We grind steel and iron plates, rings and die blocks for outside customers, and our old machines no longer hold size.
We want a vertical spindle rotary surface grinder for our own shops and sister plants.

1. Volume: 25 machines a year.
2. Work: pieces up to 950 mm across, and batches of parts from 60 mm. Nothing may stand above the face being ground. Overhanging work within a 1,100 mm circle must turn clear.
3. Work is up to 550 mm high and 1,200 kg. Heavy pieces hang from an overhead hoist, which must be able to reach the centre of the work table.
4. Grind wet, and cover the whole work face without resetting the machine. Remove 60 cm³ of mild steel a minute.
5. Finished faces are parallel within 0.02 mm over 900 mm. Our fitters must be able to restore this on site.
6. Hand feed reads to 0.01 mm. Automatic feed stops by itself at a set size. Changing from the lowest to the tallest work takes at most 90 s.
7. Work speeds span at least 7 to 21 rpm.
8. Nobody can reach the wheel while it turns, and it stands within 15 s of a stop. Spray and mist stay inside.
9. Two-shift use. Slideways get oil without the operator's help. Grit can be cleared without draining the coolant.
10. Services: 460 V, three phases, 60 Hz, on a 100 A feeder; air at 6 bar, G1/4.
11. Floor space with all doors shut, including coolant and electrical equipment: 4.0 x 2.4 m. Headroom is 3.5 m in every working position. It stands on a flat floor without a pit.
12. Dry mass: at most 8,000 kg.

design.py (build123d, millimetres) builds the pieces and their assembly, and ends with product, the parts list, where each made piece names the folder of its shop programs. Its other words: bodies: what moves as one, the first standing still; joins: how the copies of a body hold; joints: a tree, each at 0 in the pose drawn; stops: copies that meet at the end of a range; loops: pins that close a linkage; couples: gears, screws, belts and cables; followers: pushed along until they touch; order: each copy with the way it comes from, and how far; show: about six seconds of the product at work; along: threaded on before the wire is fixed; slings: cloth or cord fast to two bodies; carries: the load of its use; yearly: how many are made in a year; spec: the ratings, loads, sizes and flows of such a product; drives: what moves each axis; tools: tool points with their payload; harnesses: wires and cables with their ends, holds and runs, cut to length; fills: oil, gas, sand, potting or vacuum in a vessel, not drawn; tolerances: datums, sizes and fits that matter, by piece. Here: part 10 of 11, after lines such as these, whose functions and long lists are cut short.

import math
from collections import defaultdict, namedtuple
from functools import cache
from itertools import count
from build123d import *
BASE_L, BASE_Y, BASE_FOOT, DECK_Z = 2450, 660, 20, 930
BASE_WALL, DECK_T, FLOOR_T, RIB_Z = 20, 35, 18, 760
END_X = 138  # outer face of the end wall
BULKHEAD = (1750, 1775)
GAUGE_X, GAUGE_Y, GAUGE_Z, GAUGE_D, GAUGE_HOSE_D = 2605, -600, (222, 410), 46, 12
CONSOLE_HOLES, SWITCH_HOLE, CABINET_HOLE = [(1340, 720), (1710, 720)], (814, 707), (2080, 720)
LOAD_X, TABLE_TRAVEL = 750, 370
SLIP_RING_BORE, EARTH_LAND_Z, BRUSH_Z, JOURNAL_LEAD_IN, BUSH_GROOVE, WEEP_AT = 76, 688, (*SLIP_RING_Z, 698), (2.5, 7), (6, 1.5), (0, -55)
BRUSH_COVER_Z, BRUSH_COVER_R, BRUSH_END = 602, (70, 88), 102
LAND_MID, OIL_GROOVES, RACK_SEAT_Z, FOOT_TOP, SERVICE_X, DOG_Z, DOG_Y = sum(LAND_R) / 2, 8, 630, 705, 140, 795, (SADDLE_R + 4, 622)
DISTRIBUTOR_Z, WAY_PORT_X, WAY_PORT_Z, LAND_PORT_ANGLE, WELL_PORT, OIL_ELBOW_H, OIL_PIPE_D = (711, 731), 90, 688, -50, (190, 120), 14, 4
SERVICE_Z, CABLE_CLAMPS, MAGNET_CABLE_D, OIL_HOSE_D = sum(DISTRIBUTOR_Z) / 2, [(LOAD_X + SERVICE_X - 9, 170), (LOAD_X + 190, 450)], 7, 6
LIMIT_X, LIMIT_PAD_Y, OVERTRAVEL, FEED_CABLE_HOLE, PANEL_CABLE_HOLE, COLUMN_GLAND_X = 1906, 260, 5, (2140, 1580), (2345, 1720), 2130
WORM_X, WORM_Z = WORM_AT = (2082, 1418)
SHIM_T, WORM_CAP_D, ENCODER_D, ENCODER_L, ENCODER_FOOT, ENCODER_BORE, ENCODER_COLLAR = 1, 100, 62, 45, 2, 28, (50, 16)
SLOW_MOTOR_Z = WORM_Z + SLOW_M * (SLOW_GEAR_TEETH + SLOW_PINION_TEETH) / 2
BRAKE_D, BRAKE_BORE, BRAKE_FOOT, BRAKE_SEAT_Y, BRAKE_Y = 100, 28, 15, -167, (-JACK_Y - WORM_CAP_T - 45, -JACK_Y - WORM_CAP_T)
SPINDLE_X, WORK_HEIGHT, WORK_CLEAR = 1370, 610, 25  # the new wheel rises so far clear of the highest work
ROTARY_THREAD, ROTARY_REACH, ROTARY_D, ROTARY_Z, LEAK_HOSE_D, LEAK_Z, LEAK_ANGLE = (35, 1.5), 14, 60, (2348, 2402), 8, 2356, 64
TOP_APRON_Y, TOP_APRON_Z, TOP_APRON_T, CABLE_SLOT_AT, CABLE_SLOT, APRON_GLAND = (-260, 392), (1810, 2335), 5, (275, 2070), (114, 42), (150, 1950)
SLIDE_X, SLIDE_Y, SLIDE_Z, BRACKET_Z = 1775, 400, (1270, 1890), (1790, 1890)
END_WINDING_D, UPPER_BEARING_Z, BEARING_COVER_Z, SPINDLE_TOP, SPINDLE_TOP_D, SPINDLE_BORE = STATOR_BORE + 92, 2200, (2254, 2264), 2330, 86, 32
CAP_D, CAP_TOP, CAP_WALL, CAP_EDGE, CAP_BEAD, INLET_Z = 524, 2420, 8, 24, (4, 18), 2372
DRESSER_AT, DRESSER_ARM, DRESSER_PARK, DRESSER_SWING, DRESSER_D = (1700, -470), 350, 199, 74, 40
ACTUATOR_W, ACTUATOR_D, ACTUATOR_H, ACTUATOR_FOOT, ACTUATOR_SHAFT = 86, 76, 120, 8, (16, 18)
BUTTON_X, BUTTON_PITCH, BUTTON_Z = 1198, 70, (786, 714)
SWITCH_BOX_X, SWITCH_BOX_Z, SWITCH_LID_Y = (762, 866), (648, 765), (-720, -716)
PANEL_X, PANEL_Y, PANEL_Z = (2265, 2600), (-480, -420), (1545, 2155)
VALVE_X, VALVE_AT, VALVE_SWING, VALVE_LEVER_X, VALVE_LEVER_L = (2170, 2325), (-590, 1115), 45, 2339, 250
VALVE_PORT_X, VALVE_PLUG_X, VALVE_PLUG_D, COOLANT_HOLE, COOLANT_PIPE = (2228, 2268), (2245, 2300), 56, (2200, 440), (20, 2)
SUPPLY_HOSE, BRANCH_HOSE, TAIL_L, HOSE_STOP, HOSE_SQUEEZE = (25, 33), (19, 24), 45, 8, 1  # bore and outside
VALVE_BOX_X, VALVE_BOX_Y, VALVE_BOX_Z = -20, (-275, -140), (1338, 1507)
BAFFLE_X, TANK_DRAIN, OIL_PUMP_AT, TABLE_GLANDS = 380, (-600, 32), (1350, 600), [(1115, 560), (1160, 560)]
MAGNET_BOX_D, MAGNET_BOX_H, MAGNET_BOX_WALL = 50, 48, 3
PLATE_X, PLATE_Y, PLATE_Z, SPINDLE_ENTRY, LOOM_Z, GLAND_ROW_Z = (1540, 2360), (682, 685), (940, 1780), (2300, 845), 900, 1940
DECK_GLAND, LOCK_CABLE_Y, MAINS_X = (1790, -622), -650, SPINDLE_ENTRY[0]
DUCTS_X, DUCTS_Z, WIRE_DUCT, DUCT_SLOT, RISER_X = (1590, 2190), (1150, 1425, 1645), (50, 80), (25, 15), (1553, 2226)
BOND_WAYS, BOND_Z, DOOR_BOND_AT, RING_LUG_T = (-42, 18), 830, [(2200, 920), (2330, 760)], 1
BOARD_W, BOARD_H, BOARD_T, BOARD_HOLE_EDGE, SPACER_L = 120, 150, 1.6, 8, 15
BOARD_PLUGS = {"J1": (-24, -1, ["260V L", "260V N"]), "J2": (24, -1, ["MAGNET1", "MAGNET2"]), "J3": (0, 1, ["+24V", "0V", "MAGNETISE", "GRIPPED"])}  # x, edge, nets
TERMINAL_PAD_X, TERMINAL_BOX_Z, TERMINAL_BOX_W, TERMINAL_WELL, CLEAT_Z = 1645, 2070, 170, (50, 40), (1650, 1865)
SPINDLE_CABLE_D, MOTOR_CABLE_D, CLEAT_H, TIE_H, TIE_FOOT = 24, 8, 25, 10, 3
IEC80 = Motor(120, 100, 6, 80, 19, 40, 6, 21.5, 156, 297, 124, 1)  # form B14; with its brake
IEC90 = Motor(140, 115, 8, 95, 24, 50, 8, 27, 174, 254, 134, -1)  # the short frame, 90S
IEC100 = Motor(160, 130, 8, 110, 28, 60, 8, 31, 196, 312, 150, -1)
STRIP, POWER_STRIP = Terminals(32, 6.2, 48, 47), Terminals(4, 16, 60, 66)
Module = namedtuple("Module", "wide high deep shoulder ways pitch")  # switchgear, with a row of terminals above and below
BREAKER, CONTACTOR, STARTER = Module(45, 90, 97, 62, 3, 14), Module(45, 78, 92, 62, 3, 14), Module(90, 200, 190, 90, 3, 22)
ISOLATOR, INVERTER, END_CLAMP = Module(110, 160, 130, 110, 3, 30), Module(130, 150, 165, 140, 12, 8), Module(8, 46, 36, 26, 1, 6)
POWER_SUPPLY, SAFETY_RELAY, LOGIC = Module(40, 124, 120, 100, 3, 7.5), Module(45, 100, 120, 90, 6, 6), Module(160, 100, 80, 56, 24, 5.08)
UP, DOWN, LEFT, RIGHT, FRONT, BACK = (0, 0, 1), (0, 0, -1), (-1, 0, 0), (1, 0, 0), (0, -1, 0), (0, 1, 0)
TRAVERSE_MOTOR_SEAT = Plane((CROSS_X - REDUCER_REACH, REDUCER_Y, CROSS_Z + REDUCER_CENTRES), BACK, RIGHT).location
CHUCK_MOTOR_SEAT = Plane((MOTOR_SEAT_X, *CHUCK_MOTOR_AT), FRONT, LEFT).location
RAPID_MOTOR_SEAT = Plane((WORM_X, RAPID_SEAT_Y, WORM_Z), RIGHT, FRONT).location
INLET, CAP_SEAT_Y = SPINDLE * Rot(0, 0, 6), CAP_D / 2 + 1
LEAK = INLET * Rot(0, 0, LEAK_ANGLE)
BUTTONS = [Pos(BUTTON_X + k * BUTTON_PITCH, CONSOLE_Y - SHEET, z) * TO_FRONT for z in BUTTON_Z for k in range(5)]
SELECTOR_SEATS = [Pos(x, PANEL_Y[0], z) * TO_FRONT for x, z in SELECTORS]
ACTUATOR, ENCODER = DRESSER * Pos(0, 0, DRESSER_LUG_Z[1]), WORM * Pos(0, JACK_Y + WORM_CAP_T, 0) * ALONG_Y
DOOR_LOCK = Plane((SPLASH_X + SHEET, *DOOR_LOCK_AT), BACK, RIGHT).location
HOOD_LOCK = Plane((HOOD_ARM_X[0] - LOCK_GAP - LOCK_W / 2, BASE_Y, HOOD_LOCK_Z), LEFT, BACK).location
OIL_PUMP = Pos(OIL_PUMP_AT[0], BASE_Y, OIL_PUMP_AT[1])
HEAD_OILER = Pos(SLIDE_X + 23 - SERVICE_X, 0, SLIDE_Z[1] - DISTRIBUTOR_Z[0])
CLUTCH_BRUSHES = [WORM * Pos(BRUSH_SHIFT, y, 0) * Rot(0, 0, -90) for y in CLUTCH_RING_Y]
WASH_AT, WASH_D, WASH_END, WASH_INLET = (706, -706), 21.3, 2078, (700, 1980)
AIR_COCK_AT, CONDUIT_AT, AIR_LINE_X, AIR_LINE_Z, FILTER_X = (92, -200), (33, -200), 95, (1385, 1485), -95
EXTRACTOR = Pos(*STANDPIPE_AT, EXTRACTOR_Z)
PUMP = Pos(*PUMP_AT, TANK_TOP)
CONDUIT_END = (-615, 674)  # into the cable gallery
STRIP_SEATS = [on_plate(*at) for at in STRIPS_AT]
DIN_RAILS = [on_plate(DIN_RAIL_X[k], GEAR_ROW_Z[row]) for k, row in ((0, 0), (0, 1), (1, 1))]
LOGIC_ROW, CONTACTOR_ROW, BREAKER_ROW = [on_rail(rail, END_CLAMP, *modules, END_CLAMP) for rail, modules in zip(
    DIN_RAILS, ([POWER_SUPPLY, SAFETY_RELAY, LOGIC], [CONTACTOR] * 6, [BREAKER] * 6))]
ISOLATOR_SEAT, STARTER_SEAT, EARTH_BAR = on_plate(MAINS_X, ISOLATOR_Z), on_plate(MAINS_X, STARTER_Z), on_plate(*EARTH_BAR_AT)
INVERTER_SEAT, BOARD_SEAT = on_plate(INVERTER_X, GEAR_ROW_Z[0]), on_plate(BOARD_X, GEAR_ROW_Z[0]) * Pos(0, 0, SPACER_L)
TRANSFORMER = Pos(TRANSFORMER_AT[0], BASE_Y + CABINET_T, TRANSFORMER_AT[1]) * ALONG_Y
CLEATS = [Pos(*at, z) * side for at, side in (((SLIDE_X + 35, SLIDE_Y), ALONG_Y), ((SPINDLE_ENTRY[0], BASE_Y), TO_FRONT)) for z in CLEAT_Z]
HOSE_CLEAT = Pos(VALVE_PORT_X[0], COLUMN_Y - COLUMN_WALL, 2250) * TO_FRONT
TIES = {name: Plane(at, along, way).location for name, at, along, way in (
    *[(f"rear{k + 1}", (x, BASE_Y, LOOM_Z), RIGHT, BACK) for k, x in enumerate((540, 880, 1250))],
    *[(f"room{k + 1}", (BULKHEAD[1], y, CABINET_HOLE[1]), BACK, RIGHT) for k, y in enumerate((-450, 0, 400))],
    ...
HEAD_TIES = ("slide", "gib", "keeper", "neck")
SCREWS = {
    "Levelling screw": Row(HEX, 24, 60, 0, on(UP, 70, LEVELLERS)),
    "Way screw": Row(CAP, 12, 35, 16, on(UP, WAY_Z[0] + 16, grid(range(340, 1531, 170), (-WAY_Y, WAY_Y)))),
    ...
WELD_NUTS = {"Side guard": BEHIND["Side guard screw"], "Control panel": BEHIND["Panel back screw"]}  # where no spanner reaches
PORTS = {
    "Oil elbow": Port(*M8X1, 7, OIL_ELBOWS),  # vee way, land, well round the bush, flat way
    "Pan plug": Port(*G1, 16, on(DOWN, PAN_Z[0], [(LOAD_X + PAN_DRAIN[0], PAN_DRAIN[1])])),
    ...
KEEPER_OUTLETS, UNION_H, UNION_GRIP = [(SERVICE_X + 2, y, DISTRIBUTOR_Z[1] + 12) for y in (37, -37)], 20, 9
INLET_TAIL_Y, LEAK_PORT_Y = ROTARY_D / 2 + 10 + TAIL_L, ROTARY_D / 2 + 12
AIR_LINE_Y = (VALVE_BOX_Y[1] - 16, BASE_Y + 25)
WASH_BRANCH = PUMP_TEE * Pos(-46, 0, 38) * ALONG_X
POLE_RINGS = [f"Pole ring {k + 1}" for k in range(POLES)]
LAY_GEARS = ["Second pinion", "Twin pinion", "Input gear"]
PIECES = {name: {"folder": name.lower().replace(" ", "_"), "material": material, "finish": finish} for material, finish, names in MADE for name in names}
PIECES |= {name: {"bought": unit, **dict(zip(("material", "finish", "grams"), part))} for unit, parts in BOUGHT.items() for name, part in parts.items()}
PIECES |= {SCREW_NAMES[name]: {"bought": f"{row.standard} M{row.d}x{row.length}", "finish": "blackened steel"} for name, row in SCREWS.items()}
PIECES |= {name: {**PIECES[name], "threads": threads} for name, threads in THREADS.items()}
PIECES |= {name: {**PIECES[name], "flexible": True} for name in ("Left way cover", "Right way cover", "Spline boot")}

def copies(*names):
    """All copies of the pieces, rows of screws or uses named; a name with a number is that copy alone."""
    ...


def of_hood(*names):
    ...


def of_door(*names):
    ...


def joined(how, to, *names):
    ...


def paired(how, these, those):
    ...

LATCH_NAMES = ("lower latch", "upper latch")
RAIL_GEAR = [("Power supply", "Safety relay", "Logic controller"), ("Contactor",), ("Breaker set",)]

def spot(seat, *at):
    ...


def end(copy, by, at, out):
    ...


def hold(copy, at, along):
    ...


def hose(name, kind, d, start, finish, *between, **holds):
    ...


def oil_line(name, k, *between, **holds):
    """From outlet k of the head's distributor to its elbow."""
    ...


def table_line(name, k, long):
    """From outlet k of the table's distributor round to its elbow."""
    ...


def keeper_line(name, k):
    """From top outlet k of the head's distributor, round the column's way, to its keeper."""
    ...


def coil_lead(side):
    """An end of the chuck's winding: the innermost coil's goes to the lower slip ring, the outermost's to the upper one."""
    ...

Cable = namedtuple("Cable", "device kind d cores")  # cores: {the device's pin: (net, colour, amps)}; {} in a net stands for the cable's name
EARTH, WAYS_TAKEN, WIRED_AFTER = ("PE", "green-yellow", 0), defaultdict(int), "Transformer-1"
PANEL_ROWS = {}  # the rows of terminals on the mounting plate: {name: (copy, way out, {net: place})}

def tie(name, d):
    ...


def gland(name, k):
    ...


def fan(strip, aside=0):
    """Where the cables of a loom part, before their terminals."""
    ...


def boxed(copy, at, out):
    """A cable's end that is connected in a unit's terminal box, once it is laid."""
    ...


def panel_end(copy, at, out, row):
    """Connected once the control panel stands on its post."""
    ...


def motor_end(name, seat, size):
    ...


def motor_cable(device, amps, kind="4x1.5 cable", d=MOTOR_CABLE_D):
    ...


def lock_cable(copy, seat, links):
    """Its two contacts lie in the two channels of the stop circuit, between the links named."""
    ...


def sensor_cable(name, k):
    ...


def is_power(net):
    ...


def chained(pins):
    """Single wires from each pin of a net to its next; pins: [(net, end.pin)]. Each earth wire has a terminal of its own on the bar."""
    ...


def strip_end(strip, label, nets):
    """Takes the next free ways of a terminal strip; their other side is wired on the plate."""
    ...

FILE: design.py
def loom(name, strip, cables, holds, *runs, tails, wired=None, ends=None, direct=(), **more):
    """Cables from their devices to the last of the holds, and from there, with the lengths of tails, to a terminal strip.
    wired: devices on single wires, as {name: (end, nets)}; direct: cables between further ends."""
    ends, lines, pins, tails = dict(ends or {}), list(direct), [], iter(tails)
    for label, cable in cables.items():
        cores = [[net.format(label.upper()), str(pin), str(k + 1), colour, amps] for k, (pin, (net, colour, amps)) in enumerate(cable.cores.items())]
        ends |= {label: cable.device, f"X{strip} {label}": strip_end(strip, label, [core[0] for core in cores])}
        lines.append({"kind": cable.kind, "d": cable.d, "from": label, "to": f"X{strip} {label}", "cores": cores})
    nets = list(dict.fromkeys(net for _, on_device in (wired or {}).values() for net in on_device))
    for first in range(0, len(nets), 8):
        label = f"{name.lower()} {first // 8 + 1}"
        ends[f"X{strip} {label}"] = strip_end(strip, label, nets[first:first + 8])
        pins += [(net, f"X{strip} {label}.{k + 1}") for k, net in enumerate(nets[first:first + 8])]
    for label, (device, on_device) in (wired or {}).items():
        ends[label] = device
        pins += [(net, f"{label}.{k + 1}") for k, net in enumerate(on_device)]
    runs += tuple([list(holds)[-1], next(tails), label] for label in ends if label.startswith(f"X{strip} "))
    return {"name": name, "ends": ends, "holds": holds, "runs": runs, "cables": lines, "wires": chained(pins), **more}


BUTTON_NETS = ["START WHEEL", "START CHUCK", "GRIP WORK", "GO IN", "GO OUT", None, "GO DOWN", "STOP CYCLE", "RELEASE WORK", "GO UP"]  # the sixth is the emergency stop
CONSOLE_TRUNK = [(BUTTON_X + k * BUTTON_PITCH + 35, -690, sum(BUTTON_Z) / 2) for k in range(5)]
SELECTOR_NETS = [["+24V", "SELECT FEED"], ["+24V", "FASTER", "SLOWER"]]
STARTERS = {"UP": "RAPID", "DOWN": "RAPID", "IN": "TRAVERSE", "OUT": "TRAVERSE", "COOLANT": "PUMP", "MIST": "EXTRACTOR"}  # contactor: its motor
INPUTS = [*filter(None, BUTTON_NETS), "OPEN HOOD", "SELECT FEED", *[f"{name} SIGNAL" for name in ("TABLE OUT", "TABLE IN", "HEAD TOP", "HEAD FOOT")],
          "AT SIZE", "DRESS WHEEL", "OILER LOW", "GRIPPED", "OVERLOAD"]


def button_end(k):
    return end(f"Button body-{k + 1}", "ferrule", spot(BUTTONS[k], 0, 0, -58), BACK) | {"row": UP, "pitch": 4.5}


def terminals(name, copy, seat, size, side, level, nets, x=0, pitch=None):
    """Notes a row of terminals on the upper (side 1) or lower face of a piece of switchgear."""
    pitch = pitch or size.pitch
    PANEL_ROWS[name] = (copy, (0, 0, side), {net: spot(seat, x + (k - (len(nets) - 1) / 2) * pitch, -side * size.high / 2, level) for k, net in enumerate(nets)})


def switchgear():
    """The circuit on the mounting plate. The safety relay gives SAFE 24V, which feeds all that moves."""
    lines = lambda load: [f"{load} L{k}" for k in (1, 2, 3)]
    for k, load in enumerate([*dict.fromkeys(STARTERS.values()), "INVERTER", "TRANSFORMER"], 1):
        terminals(f"Q{k}", "Breaker set", BREAKER_ROW[k], BREAKER, 1, 38, lines(load))
    for k, (name, motor) in enumerate(STARTERS.items(), 1):
        contactor = (f"Contactor-{k}", CONTACTOR_ROW[k], CONTACTOR)
        terminals(f"K{k} line", *contactor, 1, 26, lines(motor))
        terminals(f"K{k} load", *contactor, -1, 26, [f"{motor} {phase}" for phase in ("WVU" if name in ("DOWN", "OUT") else "UVW")])
        terminals(f"K{k} coil", *contactor, -1, 52, [f"{name} COIL", "0V"])
    inverter, supply = ("Inverter", INVERTER_SEAT, INVERTER), ("Power supply", LOGIC_ROW[1], POWER_SUPPLY)
    safety, logic = ("Safety relay", LOGIC_ROW[2], SAFETY_RELAY), ("Logic controller", LOGIC_ROW[3], LOGIC)
    terminals("inverter line", *inverter, -1, 48, [*lines("INVERTER"), "PE1"], 12)
    terminals("inverter load", *inverter, -1, 48, [f"CHUCK {phase}" for phase in "UVW"], -36)
    terminals("inverter control", *inverter, 1, 56, ["SAFE 24V", "RUN CHUCK", "FASTER", "SLOWER", "0V"], pitch=5)
    terminals("supply in", *supply, -1, 26, ["120V L", "120V N", "PE2"])
    terminals("supply out", *supply, 1, 72, ["+24V", "0V"], 10)
    terminals("safety in", *safety, -1, 50, ["STOP1A", "STOP1D", "STOP2A", "STOP2D"])
    terminals("safety out", *safety, 1, 50, ["+24V", "0V", "RESET", "SAFE 24V"])
    for k, x in enumerate((-50, 0, 50)):
        terminals(f"inputs {k + 1}", *logic, -1, 44, INPUTS[7 * k:7 * k + 7], x)
    terminals("outputs 1", *logic, 1, 44, ["SAFE 24V", *[f"{name} COIL" for name in ("UP", "DOWN", "IN", "OUT", "COOLANT")]], -50)
    terminals("outputs 2", *logic, 1, 44, ["WHEEL COIL", "RUN CHUCK", "RUN FEED", "CLUTCH ON", "BRAKE OFF", "0V", "+24V"])
    terminals("outputs 3", *logic, 1, 44, ["MIST COIL", "DRESSER IN", "OILER ON", "MAGNETISE", "RESET", "FREE HOOD", "FREE DOOR"], 50)
    PANEL_ROWS["standstill"] = ("Spindle starter", LEFT, {net: (MAINS_X - STARTER.wide / 2, PLATE_Y[1] + 24, DUCTS_Z[1] + 6 * k - 12)
                                                          for k, net in enumerate(("+24V", "FREE HOOD", "HOOD LOCK OPEN", "FREE DOOR", "DOOR LOCK OPEN"))})
    board = Module(BOARD_W, BOARD_H, 0, 0, 0, 7.5)
    for ref, (x, side, nets) in BOARD_PLUGS.items():
        terminals(ref, "Chuck board", BOARD_SEAT, board, side, 6, nets, x)
    terminals("transformer", "Transformer", TRANSFORMER, Module(192, 216, 150, 122, 7, 12), 1, 103,
              [*lines("TRANSFORMER")[:2], "260V L", "260V N", "120V L", "120V N", "PE3"])
    terminals("earth", "Earth bar", EARTH_BAR, Module(140, 12, 24, 24, 8, 12), 1, 17, ["PE1", "PE2", "PE3"], -6)
    PANEL_ROWS["starter"] = ("Spindle starter", LEFT, {net: (MAINS_X - STARTER.wide / 2, PLATE_Y[1] + 46, DUCTS_Z[1] + 8 * k - 12)
                                                       for k, net in enumerate(("WHEEL COIL", "0V", "+24V", "OVERLOAD"))})


def dressed(places, start, between, finish, less):
    """A run that is bent by hand along its points; less: what the ferrule and the rounded corners save."""
    way = [places[start], *between, places[finish]]
    return {"via": [start, round(sum(map(math.dist, way, way[1:]))) - less, *between, finish], "dressed": True}


def panel_wiring(name, power):
    """Each row's wires pass the nearest slot into a duct. Power lies low in the ducts and rises at their right end, control high and at their left."""
    level, toward, pitch, riser = PLATE_Y[1] + (18 if power else 46), 1 if power else -1, DUCT_SLOT[0], RISER_X[power]
    used = [net for _, _, places in PANEL_ROWS.values() for net in places]
    holds = {"riser": tie(f"riser{power + 1}", 14 if power else 10), "fork": {"at": (riser, level, DUCTS_Z[1] - 40), "along": UP}}
    holds |= {} if power else {"upper riser": tie("riser3", 10)}
    ends, runs, pins, rows, where = {}, [], [], defaultdict(list), {label: held["at"] for label, held in holds.items()}
    for label, (copy, out, places) in PANEL_ROWS.items():
        places = {net: at for net, at in places.items() if (is_power(net) or net.startswith("PE")) == power and used.count(net) > 1}
        if places:
            x, _, z = at = where[label] = [sum(p[k] for p in places.values()) / len(places) for k in range(3)]
            duct = min(range(len(DUCTS_Z)), key=lambda k: abs(DUCTS_Z[k] - z))
            rows[duct].append((DUCTS_X[0] + pitch * ((min(x, DUCTS_X[1] - 1) - DUCTS_X[0]) // pitch + 0.5), out[2], label))
            ends[label] = {"board": "Chuck board-1", "ref": label} if label in BOARD_PLUGS else end(copy, "ferrule", at, out) | {
                "pins": {str(k): place for k, place in enumerate(places.values(), 1)}}
            pins += [((duct, x * (-1) ** duct * toward), net, f"{label}.{k}") for k, net in enumerate(places, 1)]
    for duct, z in enumerate(DUCTS_Z):
        entries, stations = sorted(rows[duct], reverse=not power), {}
        for k, (slot, side, label) in enumerate(entries):
            x = entries[max(k, 1)][0] + toward * pitch
            stations[x] = f"{'ABC'[duct]}{round(x)}"
            where[stations[x]] = (x, level, z)
            holds[stations[x]] = {"at": (x, level, z), "along": RIGHT}
            through = [(slot, level, z - side * off) for off in (WIRE_DUCT[0] / 2 + 2, 0)] if side else []
            runs.append(dressed(where, label, through, stations[x], 6))
        xs = list(stations)
        runs += [{"via": [stations[a], abs(b - a), stations[b]], "in": f"Wire duct-{duct + 1}"} for a, b in zip(xs, xs[1:])]
        tied = ("riser", "fork", "fork" if power else "upper riser")[duct]
        runs.append(dressed(where, stations[xs[-1]], [(riser, level, z)], tied, 3))
        if tied != "fork":
            runs.append(dressed(where, tied, [], "fork", -2))
    return {"name": name, "after": WIRED_AFTER, "ends": ends, "holds": holds, "runs": runs, "wires": chained([pin[1:] for pin in sorted(pins)])}


def heavy_link(name, nets, size, amps, start, finish, *between):
    return {"name": name, "ends": {"a": start, "b": finish}, "runs": [{"via": ["a", *between, "b"], "dressed": True}],
            "wires": [[net, f"a.{k}", f"b.{k}", f"{size} mm2 flex 600 V black", amps] for k, net in enumerate(nets, 1)]}


def poles(copy, seat, size, side, level=40, pitch=None):
    return end(copy, "ferrule", spot(seat, 0, -side * size.high / 2, level), (0, 0, side)) | {"row": RIGHT, "pitch": pitch or size.pitch}


def lug(copy, seat, out):
    """A ring lug under an earth screw."""
    return end(copy, "ring M8", spot(seat, 0, 0, -RING_LUG_T), out) | {"row": tuple(seat.z_axis.direction)}


def bond(name, size, start, finish, *between):
    return {"name": name, "after": WIRED_AFTER, "ends": {"a": start, "b": finish}, "runs": [["a", *between, "b"]],
            "wires": [["PE", "a.1", "b.1", f"{size} mm2 flex 600 V green-yellow", 0]]}


def earth_way(x):
    return end("Earth bar", "ferrule", spot(EARTH_BAR, x, 6, 17), DOWN)


STUD_LUGS = [lug(*each) for each in zip(copies("Earth stud"), SCREWS["Earth stud screw"].seats, (UP, RIGHT, DOWN))]
GLAND_Y, FUSED = BASE_Y - BASE_WALL - 13, [f"FUSED L{k}" for k in (1, 2, 3)]
HARNESSES = [
    *[coil_lead(side) for side in range(2)],
    {"name": "Magnet", "after": "Brush-1",
     "ends": {**{f"brush{k + 1}": end(f"Brush-{k + 1}", "lead", (LOAD_X, BRUSH_END, z), BACK) for k, z in enumerate(BRUSH_Z)},
              "socket": end("Magnet socket", "ferrule", spot(PORTS["Magnet socket"].seats[0], 0, 0, MAGNET_BOX_H - MAGNET_BOX_WALL), FRONT) | {"row": RIGHT, "pitch": 7.5}},
     "holds": {**{f"clamp{k + 1}": hold(f"Cable clamp-{k + 1}", (x - 9, y, SERVICE_Z), BACK) for k, (x, y) in enumerate(CABLE_CLAMPS)},
               "gland": hold("Magnet gland", (TABLE_GLANDS[0][0], GLAND_Y, TABLE_GLANDS[0][1]), BACK)},
     "runs": [["brush1", 185, "clamp1"], ["brush2", 172, "clamp1"], ["brush3", 162, "clamp1"], {"via": ["clamp1", 300, "clamp2", 355, "gland"], "cover": "sleeve"}, ["gland", 80, "socket"]],
     "wires": [["MAGNET1", "socket.1", "brush1.1", "1.5 mm2 flex 600 V brown", 5], ["MAGNET2", "socket.2", "brush2.1", "1.5 mm2 flex 600 V blue", 5],
               ["PE", "socket.3", "brush3.1", "1.5 mm2 flex 600 V green-yellow", 0]]},
    hose("Table oil", "PA hose", OIL_HOSE_D, end("Oil distributor", "fitting", (LOAD_X + SERVICE_X, 62, SERVICE_Z), BACK),
         end("Oil pump", "fitting", (OIL_PUMP * Pos(-102, 40, 182)).position, LEFT), 115, "clamp1", 320, "clamp2", 360, "gland", 310,
         **{f"clamp{k + 1}": hold(f"Cable clamp-{k + 1}", (x + 9, y, SERVICE_Z), BACK) for k, (x, y) in enumerate(CABLE_CLAMPS)},
         gland=hold("Oil hose gland", (TABLE_GLANDS[1][0], GLAND_Y, TABLE_GLANDS[1][1]), BACK)),
    *[hose(f"Hood air {k + 1}", "PU hose", 8, end(f"Air union-{k + 1}", "fitting", (AIR_LINE_X, AIR_LINE_Y[1] + 24, z), BACK),
           end(f"Cylinder fitting-{k + 1}", "fitting", (PORTS["Cylinder fitting"].seats[k] * Pos(0, 0, 20)).position, BACK), 185) for k, z in enumerate(AIR_LINE_Z)],
    hose("Wash water", "PVC hose", 16, end("Wash inlet-2", "fitting", spot(WASH_BRANCH, 0, 0, -40), UP),
         end("Wash inlet", "fitting", (WASH_AT[0], WASH_INLET[0], WASH_INLET[1] - 40), DOWN), 736, "guard1", 460, "guard2", 510,
         guard1=tie("guard1", 16), guard2=tie("guard2", 16)),
    loom("Rear", 1, {
        "hood lock": lock_cable("Guard lock-2", HOOD_LOCK, "CD"),
        "table out": sensor_cable("Table sensor", 0),
        "traverse": motor_cable(motor_end("Traverse motor", TRAVERSE_MOTOR_SEAT, IEC80), 1.4),
        "pump": motor_cable(boxed("Pump", (PUMP * Pos(0, -98, 214)).position, UP), 1.7),
        "table in": sensor_cable("Table sensor", 1),
        "magnet": Cable(end("Magnet socket", "M12 power 3", spot(PORTS["Magnet socket"].seats[0], 0, 0, MAGNET_BOX_H + 18), BACK), "3x1.5 cable", 7.4,
                        {1: ("MAGNET1", "brown", 5), 2: ("MAGNET2", "blue", 5), 3: EARTH}),
        "oiler": Cable(boxed("Oil pump", (OIL_PUMP * Pos(-60, 100, 240)).position, LEFT), "3x0.34 cable", 4.7,
                          {1: ("{} ON", "brown", 0.9), 2: ("0V", "blue", 0.9), 3: ("{} LOW", "black", 0.01)})},
         {"rear1": tie("rear1", 7), "rear2": tie("rear2", 17), "rear3": tie("rear3", 21), "gland": gland("Large gland", 0), "fan": fan(1)},
         ["hood lock", 450, "rear1", 355, "rear2"], {"via": ["rear2", 385, "rear3", 250, "gland", 290, "fan"], "cover": "ties"},
         ["table out", 265, (760, 770, 870), "rear2"], ["traverse", 395, (720, 840, 860), "rear2"], ["pump", 535, (700, 880, 880), "rear2"],
         ["table in", 275, (1120, 770, 870), "rear3"], ["magnet", 565, (1075, 815, 660), (1075, 720, 850), "rear3"], ["oiler", 265, (1170, 740, 870), "rear3"],
         tails=(125, 105, 91, 84, 90, 93, 105)),
    loom("Inner", 2, {
        "hood valve": Cable(boxed("Valve box", (*CONDUIT_AT, VALVE_BOX_Z[0] - 30), DOWN) | {"drawn": "Conduit fitting-1"}, "4x0.5 cable", 6,
                            {1: ("OPEN HOOD", "brown", 0.2), 2: ("SHUT HOOD", "black", 0.2), 3: ("0V", "blue", 0.2), 4: EARTH}),
        "door lock": lock_cable("Guard lock-1", DOOR_LOCK, "BC"),
        "chuck": motor_cable(motor_end("Chuck motor", CHUCK_MOTOR_SEAT, IEC100), 5.5, "4x1.5 screened cable", 8.5)},
         {"conduit end": {"at": (END_X - 32, *CONDUIT_END), "along": RIGHT}, "base fitting": gland("Conduit fitting", 1), "deck": gland("Cable gland", 2),
          **{name: tie(name, 7 if "wall" in name else 9 if name == "room4" else 16) for name in TIES if name.startswith(("wall", "room"))},
          **{f"console{k + 1}": {"at": at, "along": RIGHT} for k, at in enumerate(CONSOLE_TRUNK)},
          "hole": {"at": (CABINET_HOLE[0], BASE_Y - BASE_WALL, CABINET_HOLE[1]), "along": BACK}, "fan": fan(2, -25)},
         {"via": ["hood valve", 1045, (*CONDUIT_AT, 1240), (-8, CONDUIT_AT[1], 1090), (0, CONDUIT_AT[1], 740), (10, *CONDUIT_END), "conduit end"],
          "cover": "grey conduit 16", "dressed": True},
         ["conduit end", 22, "base fitting", 2005, (BULKHEAD[0] - 100, *CONDUIT_END), (BULKHEAD[1], *CONDUIT_END), (1830, -560, 700), "room1"],
         {"via": ["room1", 465, "room2", 415, "room3", 420, (2000, 540, CABINET_HOLE[1]), "hole", 255, "fan"], "cover": "ties"},
         ["door lock", 135, "wall1", 320, "wall2", 292, "wall3", 114, "deck", 320, "room1"],
         ["chuck", 655, "room4", 295, (2150, 560, 740), "hole"],
         *[[f"S{k + 1}", 70, f"console{k % 5 + 1}"] for k in range(len(BUTTONS))], *[[f"console{k}", BUTTON_PITCH, f"console{k + 1}"] for k in range(1, 5)],
         {"via": ["console5", 515, (1660, -700, 745), (CONSOLE_HOLES[1][0], -655, CONSOLE_HOLES[1][1]), (BULKHEAD[1], -612, 730), (1830, -550, 725), "room1"], "cover": "spiral"},
         {"via": ["rocker", 1275, (SWITCH_HOLE[0], -645, SWITCH_HOLE[1]), (900, -615, 695), (BULKHEAD[1], -612, 695), (1830, -560, 710), "room1"], "cover": "sleeve"},
         wired={**{f"S{k + 1}": (button_end(k), ["+24V", net] if net else ["STOP1A", "STOP1B", "STOP2A", "STOP2B"]) for k, net in enumerate(BUTTON_NETS)},
                "rocker": (end("Switch lid", "spade 4.8", (SWITCH_HOLE[0], SWITCH_LID_Y[1], SWITCH_HOLE[1]), BACK) | {"row": UP, "pitch": 9}, ["OPEN HOOD", "+24V", "SHUT HOOD"])},
         tails=(113, 91, 82, 98, 127), after=WIRED_AFTER),
    loom("Extractor", 3, {"extractor": motor_cable(boxed("Extractor", (EXTRACTOR * Pos(-220, -75, 125)).position, FRONT), 1.3)},
         {"gland": gland("Cable gland", 0)}, ["extractor", 815, "gland"], tails=[535]),
    loom("Rapid motor", 3, {"rapid": motor_cable(motor_end("Rapid motor", RAPID_MOTOR_SEAT, IEC90), 3)},
         {"gland": gland("Cable gland", 1)}, ["rapid", 560, "gland"], tails=[225]),
    loom("Column", 3, {
        "head top": sensor_cable("Head sensor", 0),
        "head foot": sensor_cable("Head sensor", 1),
        "brake": Cable(end("Feed brake", "lead", (WORM_X + BRAKE_D / 2 - 8, BRAKE_Y[0] - 6, WORM_Z), FRONT), "2x0.5 cable", 4.8,
                       {1: ("{} OFF", "brown", 0.85), 2: ("0V", "blue", 0.85)}),
        "controller": Cable(panel_end("Controller case", (PANEL_CABLE_HOLE[0] - 5, PANEL_Y[0], PANEL_CABLE_HOLE[1]), BACK, UP), "7x0.75 cable", 8, {
            1: ("120V L", "brown", 1.5), 2: ("120V N", "blue", 1.5), 3: EARTH, 4: ("RUN FEED", "black", 0.02), 5: ("0V", "grey", 0.02),
            6: ("AT SIZE", "white", 0.02), 7: ("DRESS WHEEL", "pink", 0.02)})},
         {"feed": tie("feed", 6), "column1": tie("column1", 12), "column2": tie("column2", 17), "column3": tie("column3", 5), "column4": tie("column4", 5),
          "panel": gland("Panel gland", 0) | {"after": "@panel back"}, "wall": gland("Column gland", 0), "gland": gland("Large gland", 3), "fan": fan(3)},
         ["encoder", 160, "column4", 245, "column1"], ["clutch1", 160, "feed"], ["clutch2", 140, "feed"],
         {"via": ["feed", 535, (2185, -395, 1575), (FEED_CABLE_HOLE[0], -340, FEED_CABLE_HOLE[1]), "column1"], "cover": "sleeve"},
         ["slow", 225, "column1"], ["brake", 115, "column3", 255, "column1"], ["head top", 365, (1960, -135, 1580), (2110, -110, 1600), "column1"], {"via": ["column1", 440, "column2"], "cover": "ties"},
         ["head foot", 470, (1960, 145, 1655), (2120, 125, 1850), "column2"],
         ["controller", 70, "panel"], ["armature", 68, "panel"], ["counter", 68, "panel"], ["selector1", 110, "panel"], ["selector2", 215, "panel"],
         {"via": ["panel", 755, (PANEL_CABLE_HOLE[0], -300, PANEL_CABLE_HOLE[1]), (2181, -20, 1770), (2125, 90, 1880), "column2"], "cover": "conduit 20"},
         ["column2", 165, "wall"], {"via": ["wall", 315, "gland"], "cover": "conduit 20"}, ["gland", 200, "fan"],
         wired={**{f"clutch{k + 1}": (end(f"Clutch brush-{k + 1}", "solder", spot(at, 0, BRUSH_END, 0), RIGHT), [net])
                   for k, (at, net) in enumerate(zip(CLUTCH_BRUSHES, ("CLUTCH ON", "0V")))},
                **{f"selector{k + 1}": (panel_end(f"Button body-{len(BUTTONS) + k + 1}", spot(at, 0, 10, -28), UP, RIGHT) | {"pitch": 6}, nets)
                   for k, (at, nets) in enumerate(zip(SELECTOR_SEATS, SELECTOR_NETS))}},
         ends={"slow": end("Slow motor", "lead", (WORM_X + 20, -190, SLOW_MOTOR_Z), BACK),
               "encoder": end("Feed encoder", "lead", spot(ENCODER, 0, -ENCODER_D / 2 - 8, ENCODER_L - 15), UP),
               "counter": panel_end("Controller case", (PANEL_CABLE_HOLE[0] + 15, PANEL_Y[0], PANEL_CABLE_HOLE[1]), BACK, UP),
               "armature": panel_end("Controller case", (PANEL_CABLE_HOLE[0] + 5, PANEL_Y[0], PANEL_CABLE_HOLE[1]), BACK, UP)},
         direct=[{"kind": "5x0.75 screened cable", "d": 7.5, "from": "armature", "to": "slow", "cores": [[net, str(k), str(k), colour, amps] for k, (net, colour, amps) in enumerate(
             (("SLOW A1", "brown", 1), ("SLOW A2", "blue", 1), ("SLOW T1", "black", 0.01), ("SLOW T2", "grey", 0.01), EARTH), 1)]},
            {"kind": "6x0.14 screened cable", "d": 5, "from": "counter", "to": "encoder", "cores": [[f"ENCODER {net}", str(k), str(k), colour, 0.05] for k, (net, colour) in enumerate(
                (("PLUS", "brown"), ("MINUS", "white"), ("CLOCK A", "green"), ("CLOCK B", "yellow"), ("DATA A", "grey"), ("DATA B", "pink")), 1)]}],
         tails=(100, 90, 85, 90, 115), after=WIRED_AFTER),
    loom("Dresser", 3, {"dresser": Cable(boxed("Dresser actuator", spot(ACTUATOR, 0, ACTUATOR_D / 2 + 14, ACTUATOR_H - 25), BACK), "3x0.5 robot cable", 5.5,
                                         {1: ("SAFE 24V", "brown", 0.7), 2: ("0V", "blue", 0.7), 3: ("{} IN", "black", 0.01)})},
         {**{name: tie(name, 5.5) for name in TIES if name.startswith(("neck", "apron"))}, "apron gland": gland("Apron gland", 0),
          "gland": gland("Dresser gland", 0)},
         ["dresser", 250, (DRESSER_AT[0], -310, 1765), "neck1", 395, (DRESSER_AT[0], -170, 1915), "neck2", 125, "apron gland", 145, "apron1", 275, "apron2", 745, "gland"],
         tails=[375]),
    {"name": "Stator leads", "after": "Terminal box-1", "runs": [["winding", 100, "box"]],
     "ends": {"winding": end("Stator winding", "lead", (SPINDLE_X + END_WINDING_D / 2, 0, TERMINAL_BOX_Z), RIGHT) | {"row": BACK, "pitch": 12},
              "box": end("Terminal box", "screw", (TERMINAL_PAD_X + TERMINAL_WELL[1], 0, TERMINAL_BOX_Z), LEFT) | {"row": BACK, "pitch": 12}},
     "wires": [[f"SPINDLE {phase}", f"winding.{k + 1}", f"box.{k + 1}", "25 mm2 silicone 600 V black", 62] for k, phase in enumerate("UVW")]},
    loom("Spindle", 4, {"spindle": motor_cable(boxed("Terminal box", spot(PORTS["Box gland"].seats[0], 0, 0, -15), BACK), 62, "4x25 flex cable", SPINDLE_CABLE_D)},
         {"box gland": gland("Box gland", 0), **{f"cleat{k + 1}": hold(f"Cleat-{k + 1}", tuple((at * Pos(0, 0, CLEAT_H)).position), UP) for k, at in enumerate(CLEATS)},
          "gland": gland("Large gland", 2)},
         ["spindle", 26, "box gland", 500, (SLIDE_X - 2, *CABLE_SLOT_AT), "cleat2", 215, "cleat1"],
         ["cleat1", 1320, (2055, 530, 1130), "cleat3", 215, "cleat4", 560, (MAINS_X, 740, 2160), "gland"], tails=[415]),
    {"name": "Supply",
     "ends": {"mains": {"by": "open", "at": (*SPINDLE_ENTRY, 330), "out": UP}, "isolator": poles("Isolator", ISOLATOR_SEAT, ISOLATOR, -1),
              "earth": earth_way(42)},
     "holds": {"gland": gland("Large gland", 1)},
     "runs": [{"via": ["mains", 190, "gland"], "cover": "sleeve"}, ["gland", 520, "isolator"], ["gland", 695, (2200, 830, 800), (2000, 770, 850), "earth"]],
     "wires": [*[[f"L{k}", f"mains.{k}", f"isolator.{k}", "35 mm2 flex 600 V black", 80] for k in (1, 2, 3)], ["PE", "mains.4", "earth.1", "16 mm2 flex 600 V green-yellow", 0]]},
    bond("Cabinet bond", 16, earth_way(BOND_WAYS[0]), STUD_LUGS[0], 120),
    bond("Frame bond", 16, earth_way(BOND_WAYS[1]), lug("Frame earth screw", SCREWS["Frame earth screw"].seats[0], UP), 125),
    bond("Door bond", 6, *STUD_LUGS[1:], 350, (2330, 930, 570)),
    heavy_link("Starter feed", FUSED, 25, 62, poles("Isolator", ISOLATOR_SEAT, ISOLATOR, 1), poles("Spindle starter", STARTER_SEAT, STARTER, -1), 100),
    heavy_link("Starter load", [f"SPINDLE {phase}" for phase in "UVW"], 25, 62, poles("Spindle starter", STARTER_SEAT, STARTER, 1),
               end("Power strip", "ferrule", spot(STRIP_SEATS[3], -POWER_STRIP.pitch / 2, POWER_STRIP.wide / 2, 40), DOWN) | {"row": RIGHT, "pitch": POWER_STRIP.pitch}, 91),
    heavy_link("Busbar feed", FUSED, 16, 19, poles("Isolator", ISOLATOR_SEAT, ISOLATOR, 1, 90),
               end("Breaker set", "ferrule", spot(DIN_RAILS[2], 3 * BREAKER.wide, BREAKER.high / 2 + 17, 62), RIGHT) | {"row": BACK, "pitch": 14},
               390, (MAINS_X, 775, 1200), (2238, 775, 1250), (2238, 765, 1473)),
    hose("Wheel coolant", "black PVC hose", BRANCH_HOSE[1], end("Branch tail", "fitting", spot(PORTS["Branch tail"].seats[0], 0, 0, TAIL_L), BACK) | {"after": "@panel back"},
         end("Rotary union", "fitting", spot(INLET, 0, INLET_TAIL_Y, INLET_Z), tuple(INLET.y_axis.direction)),
         1530, (VALVE_PORT_X[0], -300, VALVE_AT[1]), (VALVE_PORT_X[0] + 20, 200, 1350), "roof", 207, "cleat", 1355, (1950, 480, 2620), "cap", 204,
         roof=gland("Column gland", 1), cleat=hold("Cleat-5", spot(HOSE_CLEAT, 0, 0, CLEAT_H), UP), cap=gland("Inlet gland", 0)) | {"after": "@air cap"},
    hose("Leak drain", "PA hose", LEAK_HOSE_D, end("Rotary union", "fitting", spot(LEAK, 0, LEAK_PORT_Y, LEAK_Z), tuple(LEAK.y_axis.direction)),
         {"by": "open", "at": spot(PORTS["Leak gland"].seats[0], 0, 0, 30), "out": tuple(-LEAK.y_axis.direction), "body": "head"},
         231, "cap", 20, cap=gland("Leak gland", 0) | {"after": "@air cap"}) | {"after": "Rotary union-1"},
    hose("Head oil", "PA hose", OIL_HOSE_D, end("Oil pump", "fitting", spot(OIL_PUMP, 72, 40, 190), UP),
         end("Head oiler", "fitting", spot(HEAD_OILER, SERVICE_X, 62, SERVICE_Z), BACK),
         380, "oil1", 415, "oil2", 415, "oil3", 270, "oil4", 420, (1790, 672, 2050), (1795, 625, 1960), "splash", 760, (1820, 510, 1470), "slide",
         250, (1850, 410, 1915), "slide top", 300, (1784, 280, 1925),
         **{name: tie(name, OIL_HOSE_D) for name in TIES if name.startswith(("oil", "splash", "slide"))}),
    *[table_line(f"{name} oil", k, long) for k, (name, long) in enumerate((("Vee way", 295), ("Land", 285), ("Centre bush", 190), ("Flat way", 250)))],
    hose("Gear oil", "PA hose", GAUGE_HOSE_D, end("Gear oil union", "fitting", spot(PORTS["Gear oil union"].seats[0], 0, 0, UNION_H), FRONT),
         end("Gear oil gauge", "fitting", spot(PORTS["Gear oil gauge"].seats[0], 0, 0, -BASE_WALL - UNION_H), LEFT), 710) | {"after": "Gear oil gauge-1"},
    oil_line("Gib oil", 0, 155, (1838, -60, 1915), "neck", 225, (1782, -280, 1920), "gib", 205, (1815, -435, 1890),
             neck=tie("gib line", OIL_PIPE_D), gib=tie("gib", OIL_PIPE_D)),
    oil_line("Front way oil", 1, 295, (1855, -60, 1915)),
    oil_line("Feed screw oil", 2, 240, (1885, 80, 1900)),
    oil_line("Rear way oil", 3, 265, (1842, 70, 1915)),
    *[keeper_line(f"{side} keeper oil", k) for k, side in enumerate(("Rear", "Front"))],
]
switchgear()
HARNESSES += [panel_wiring("Panel power", True), panel_wiring("Panel control", False)]

# Supplies: 460 V, 3 phases, 60 Hz, 80 A through the fused main switch to the spindle's starter and to six motor breakers.
# From the transformer: 260 V 6 A to the chuck board (230 V DC 5 A for the magnet), and 120 V 4 A to the feed controller (90 V DC 2 A)
# and to the 24 V DC 10 A supply for the logic controller, buttons, sensors, guard locks, coils, oil pump, clutch, brake and air valve.
# Emergency stop, door lock and hood lock lie in series in both channels of the safety relay, which cuts coils, inverter, feed and clutch and drops the brake; the magnet stays on.
# Strip X1, rear loom: traverse brake motor 1.4 A (contactors K3, K4), pump 1.7 A (K5), chuck coils by two brushes (chuck board, whose current
# signal frees the feed), oil pump (its float switch stops the chuck), two table sensors (end the traverse), hood lock.
# Strip X2, inner loom: chuck motor 5.5 A (inverter), door lock, the console's ten buttons, hood valve and its rocker switch
# (the hood runs only while that is held; let go, the valve exhausts both ends of the cylinder).
# Strip X3: extractor 1.3 A (K6), rapid motor 3 A (K1, K2), dresser 0.7 A (only while the table is out); column loom: two head limit switches, clutch 1.1 A by its brushes,
# feed brake 0.85 A (dropped for a second as K1 or K2 opens), two selectors, feed controller (which has its own cables to the slow motor, 1 A,
# and to the encoder; it ends the feed at the size set on its keypad, and has the dresser's key).
# Strip X4, spindle loop: stator 62 A (starter with overload relay; when its coil drops, it brakes the wheel by direct current in 10 s).
# Both guard locks are freed through the contacts of the starter's standstill monitor, which watches the stator's voltage.
# Earth bar: supply, cabinet and base by 16 mm2 each, the door by a 6 mm2 lead; motors by their cables, the chuck by its third brush. The shut cabinet's 4 m2 give off its 300 W at 15 K.
product = {
    "name": "Vertical spindle rotary surface grinder",
    "yearly": 25,
    "pieces": PIECES,
    "bodies": {
        "frame": copies("Base"),
        "table": copies("Saddle", "Rack", "Rack screw", "Centre bush", "Brush cover", "Brush cover seal", "Brush cover screw", "Brush", "Bevel case",
                        "Bevel box screw", "Hub seal", "Table dog", "Oil distributor", "Distributor screw", "Oil elbow", "Pan plug", "Cable clamp",
                        "Cable clamp screw", "Flat wiper", "Vee wiper", "Way wiper screw", "Spline tube", "Spline tube flange", "Spline tube end",
                        "Spline tube screw", "Pan oil gauge", "Bevel box seal", *copies("Spline boot screw")[:4]),

        "rack pinion": copies("Cross shaft", "Rack pinion", "Cross shaft key", "Cross shaft washer", "Cross shaft screw", "Reducer output"),
        "traverse rotor": copies("Reducer worm", "Traverse motor shaft"),
        "chuck": copies("Chuck body", "Chuck plate", "Ring gear", "Chuck journal", "Slip ring sleeve", "Slip ring", "Chuck screw", "Ring gear screw", "Journal screw",
                        "Earth ring", "Chuck potting", "Chuck seal", *POLE_RINGS, "Chuck winding", "Coil liner"),
        "chuck pinion": copies("Bevel output", "Chuck pinion", "Pinion circlip"),
        "bevel sleeve": copies("Bevel sleeve"),
        "splined shaft": copies("Splined shaft", "Neck bearing inner", "Lid bearing inner", "Shaft circlip"),
        "fork": copies("Shifter fork", "Fork pin", "Detent plunger"),
        "detent": copies("Detent ball"),
        "sliding gear": copies("Sliding gear", "Fourth gear", "Gear pin"),
        "layshaft": copies("Layshaft", *LAY_GEARS, "Layshaft key", "Layshaft bearing inner"),
        "chuck rotor": copies("Chuck motor shaft", "Motor pinion", "Motor pinion screw"),
        "gear lever": copies("Shifter shaft", "Shifter crank", "Crank pin", "Shifter circlip", "Lever key", "Lever hub", "Lever washer", "Lever screw", "Gear lever"),
        "head": copies("Head", "Gib", "Gib screw", "Keeper", "Keeper screw", "Feed screw", "Feed top nut", "Feed stop nut", "Bearing cap", "Bearing cap screw",
                       "Stator core", "Stator winding", "Spindle bearing outer", "Top shield", "Shield screw", "Preload spring", "Top bearing outer", "Bearing cover",
                       "Bearing cover screw", "Spindle seal", "Band screw", "Air cap", "Air cap screw", "Grease cup", "Duct half", "Duct flange",
                       "Duct screw", "Terminal box", "Terminal box screw", "Box gland", "Cleat-1", "Cleat-2", "Cleat screw", "Feed screw pin", "Gib washer",
                       "Head wiper", "Head wiper screw", "Head oiler", "Head oiler screw", "Head elbow", "Stator pin", "Grease nipple-2", "Grease plug",
                       "Head apron", "Head apron screw", "Keeper elbow", "Top apron", "Top apron screw", "Apron gland",
                       "Rotary union", "Inlet gland", "Leak gland", "Dresser quill", "Dresser bush", "Dresser seal",
                       "Dresser actuator", "Actuator screw",
                       *[copy for name in ("Tie mount", "Tie screw") for where, copy in zip(TIES, copies(name)) if where.startswith((*HEAD_TIES, "apron"))]),
        "wheel guard": copies("Wheel guard"),
        "wheel": copies("Spindle", "Spindle bearing inner", "Spindle nut", "Rotor core", "Rotor key", "Rotor bar", "Rotor ring", "Rotor nut", "Top bearing inner",
                        "Top nut", "Union rotor", "Fan", "Fan screw", "Wheel plate", "Nose screw", "Holder ring", "Holder screw", "Wedge", "Wedge screw", "Segment"),
        "feed nut": copies("Feed nut", "Worm wheel", "Worm wheel key", "Thrust bearing race"),
        "worm shaft": copies("Worm shaft", "Worm shaft key", "Worm shaft bearing inner", "Coupling", "Rapid motor shaft", "Clutch rotor", "Feed dial", "Safety bush",
                             "Handwheel key", "Handwheel cap", "Handwheel screw", "Encoder hub", "Encoder screw", "Dial friction washer", "Dial screw",
                             "Feed brake hub"),  # with its screw slackened, the dial slips on its washer to be set
        "handwheel": copies("Handwheel", "Safety sleeve"),
        "slow feed": copies("Clutch hub", "Slow gear"),
        "slow rotor": copies("Slow motor shaft", "Slow pinion"),
        "hood": copies("Hood roof", "Hood back", "Hatch", "Hatch screw", "Hatch nut", "Hood wiper", "Hood post", "Hood stile", "Hood header", "Hood beam",
                       "Hood carriage", "Carriage screw", "Carriage bush", "Hood arm", "Cylinder rod", *of_hood("Roller pin", "Roller", "Roller circlip"),
                       "Flap hinge pin", "Rod nut", "Tongue-2", *copies("Tongue screw")[2:]),
        "hood front": copies("Hood front", "Hood gasket", "Hood pane", "Hood pane frame", "Hood window screw", "Flap hinge eye",
                             "Flap frame", "Flap bolt"),
        "door": copies("Door", "Door pane", "Door pane frame", "Door window screw", "Door stile", "Upper door pad", "Lower door pad", "Door sign", "Door arm",
                       "Handle block", "Door handle", "Door grip", "Door wiper", "Wiper strip", "Wiper screw", "Door rod", "Door rod screw", "Door lug",
                       *of_door("Roller pin", "Roller", "Roller circlip"), "Door gasket", "Jamb seal", "Drip lip", "Tongue lug", "Tongue-1", *copies("Tongue screw")[:2]),
        "dresser": copies("Dresser shaft", "Dresser circlip", "Dresser arm", "Dresser arm pin", "Actuator shaft", "Actuator pin", "Diamond", "Diamond nut"),
        "coolant valve": copies("Valve lever", "Valve grip"),
        "cabinet door": copies("Cabinet door", "Hinge eye", "Cabinet seal", "Latch housing", "Latch nut", "Earth stud-3", copies("Earth stud screw")[2]),
        **{name: [cam] for name, cam in zip(LATCH_NAMES, copies("Latch cam"))},
    },
    "joins": [
        *paired("rests", "Levelling screw", "Levelling pad"), *joined("glue", "Base", "Rating plate"),
        *joined("press", "Base", "Cross shaft bush", "Cross shaft seal"),
        *joined("press", "Traverse motor shaft", "Reducer worm"), *joined("press", "Rapid motor shaft", "Coupling"),  # keyed push fits
        *joined("press", "Saddle", "Centre bush", "Hub seal"),
        *joined("weld", "Spline tube", "Spline tube flange", "Spline tube end"), *joined("snap", "Bevel output", "Pinion circlip"),
        *joined("glue", "Chuck body", "Chuck potting", *POLE_RINGS, "Coil liner"), *joined("glue", "Chuck potting", "Chuck winding"),  # the chuck is potted
        *joined("glue", "Slip ring sleeve", "Chuck journal", "Slip ring"), *joined("press", "Chuck journal", "Earth ring"),
        *joined("press", "Gear case", "Shaft seal", "Shifter seal", "Gear lid dowel"),
        *joined("press", "Sliding gear", "Fourth gear", "Gear pin"), *joined("press", "Layshaft", *LAY_GEARS, "Layshaft bearing inner"),
        *joined("press", "Splined shaft", "Neck bearing inner", "Lid bearing inner"), *joined("snap", "Splined shaft", "Shaft circlip"),
        *joined("snap", "Gear case", "Neck circlip"), *joined("snap", "Shifter shaft", "Shifter circlip"), *joined("press", "Crank pin", "Shifter shaft", "Shifter crank"),
        *joined("press", "Shifter fork", "Fork pin"), *joined("press", "Gear cover", "Lever stop pin"), *joined("press", "Lever hub", "Gear lever"),
        *joined("press", "Feed nut", "Thrust bearing race"), *joined("press", "Worm shaft", "Worm shaft bearing inner", "Coupling", "Clutch rotor", "Feed brake hub"),
        *joined("press", "Slow motor shaft", "Slow pinion"), *joined("press", "Clutch hub", "Slow gear"),
        *joined("press", "Handwheel", "Safety sleeve"),
        *joined("press", "Feed cover", "Feed cover bush"), *joined("press", "Head", "Stator core"), *joined("glue", "Stator core", "Stator winding"),  # varnished in
        *joined("press", "Spindle", "Rotor core", "Spindle bearing inner", "Top bearing inner"), *paired("clamp", "Wedge", "Segment"),  # a wedge grips two segments
        *joined("solder", "Rotor ring-1", "Rotor bar"), *joined("solder", "Rotor ring-2", "Rotor bar"),  # silver brazed by torch
        *joined("weld", "Duct half-1", "Duct half-2"), *joined("weld", "Duct flange", "Duct half"),
        *paired("press", "Worm seal", "Worm cap"), *joined("press", "Feed screw pin", "Feed screw", "Head"),
        *joined("press", "Head", "Stator pin", "Spindle seal"), *joined("glue", "Cabinet door", "Cabinet seal"),
        *[[clamp, f"DIN rail-{k // 2 + 1}", "clamp"] for k, clamp in enumerate(copies("End clamp"))],
        *[[module, rail, "snap"] for rail, row in zip(copies("DIN rail"), RAIL_GEAR) for module in copies(*row)],
        *joined("press", "Dresser quill", "Head", "Dresser bush", "Dresser seal"), *joined("press", "Dresser arm pin", "Dresser shaft", "Dresser arm"),
        *joined("snap", "Dresser shaft", "Dresser circlip"), *joined("press", "Actuator pin", "Dresser shaft", "Actuator shaft"),
        *joined("weld", "Splash wall", "Apron guide"), *joined("glue", "Door", "Jamb seal"), *joined("weld", "Door", "Drip lip"),
        *joined("weld", "Flap frame", "Hood front", "Flap bolt"),
        *joined("weld", "End guard", "End ledge", "Guard rim", "Rear guard", "Flap strike-2"), *joined("weld", "Rear guard", "Drip ledge", "Rear baffle", "Mist elbow-1"), *joined("glue", "Guard rim", "Rim seal"),
        *joined("weld", "Roof", "Roof stiffener", "Slot stiffener", "Wash pipe"), *joined("glue", "Roof", "Slot lip"), *paired("snap", "Roller circlip", "Roller pin"),
        *joined("weld", "Hood roof", "Hood header", "Hood back"), *joined("glue", "Hood roof", "Hood wiper"), *joined("weld", "Hood stile", *of_hood("Roller pin")),
        *joined("weld", "Hood beam", "Hood header", "Hood back"), *joined("weld", "Hood post", "Hood header", "Hood stile", "Flap hinge pin"),
        *joined("weld", "Hood front", "Flap hinge eye"),
        *joined("weld", "Hood carriage", "Hood arm"), *joined("press", "Hood carriage", "Carriage bush"),
        *paired("press", "Roller", "Roller pin"),  # only a roller's inner ring is fast, its outer ring turns
        *joined("weld", "Door", "Door stile", "Upper door pad", "Lower door pad", "Handle block", "Door lug", "Tongue lug", *of_door("Roller pin")),
        *joined("weld", "Door arm-1", "Lower door pad", "Door grip"), *joined("weld", "Door arm-2", "Upper door pad"), *joined("weld", "Door handle", "Handle block"),
        *joined("press", "Door guide", "Door bush"), *joined("glue", "Door", "Door sign"),
        *joined("weld", "Panel post", "Post web", "Post foot", "Post head"), *joined("weld", "Post head", "Panel end-1"), *joined("weld", "Control panel", "Panel end"),
        *[join for sheet in WELD_NUTS for join in joined("weld", sheet, f"{sheet} nut")],
        *joined("weld", "Cabinet", "Cabinet end", "Hinge pin", "Plate stud", "Earth stud-1"), *joined("weld", "Cabinet end-1", "Earth stud-2"),
        *joined("weld", "Cabinet door", "Hinge eye", "Earth stud-3"),
        *joined("weld", "Tank floor", "Tank front", "Tank weir", "Tank outer wall", "Tank inner wall", "Tank baffle"),
        *joined("weld", "Tank outer wall", "Tank front", "Tank weir", "Tank inner wall", "Tank deck", "Tank eye", "Tank baffle", "Tank socket"),
        *joined("weld", "Tank inner wall", "Tank front"), *joined("weld", "Tank lid", "Lid handle"),
        *joined("weld", "Pan floor", "Tank front", "Tank weir"),
        *joined("rests", "Tank deck", "Tank lid"), *joined("rests", "Tank outer wall", "Tank lid"),
        *joined("weld", "Standpipe", "Standpipe flange", "Mist branch"), *joined("weld", "Mist elbow-1", "Mist elbow-2"),
        *joined("press", "Mist hose", "Mist elbow-2", "Mist branch"), *joined("clamp", "Mist hose", "Hose clip"),  # pushed on by hand under its clips
        *joined("crimp", "Supply hose", "Supply tail"), *joined("clamp", "Supply hose", "Pipe clip"),  # the tails have screwed sockets
        *joined("crimp", "Valve body", "Nozzle pipe"),  # compression unions
        *joined("crimp", "Air pipe", "Air cock", "Air filter"), *joined("crimp", "Valve box", "Air line"), *paired("crimp", "Air union", "Air line"),  # compression unions
    ],
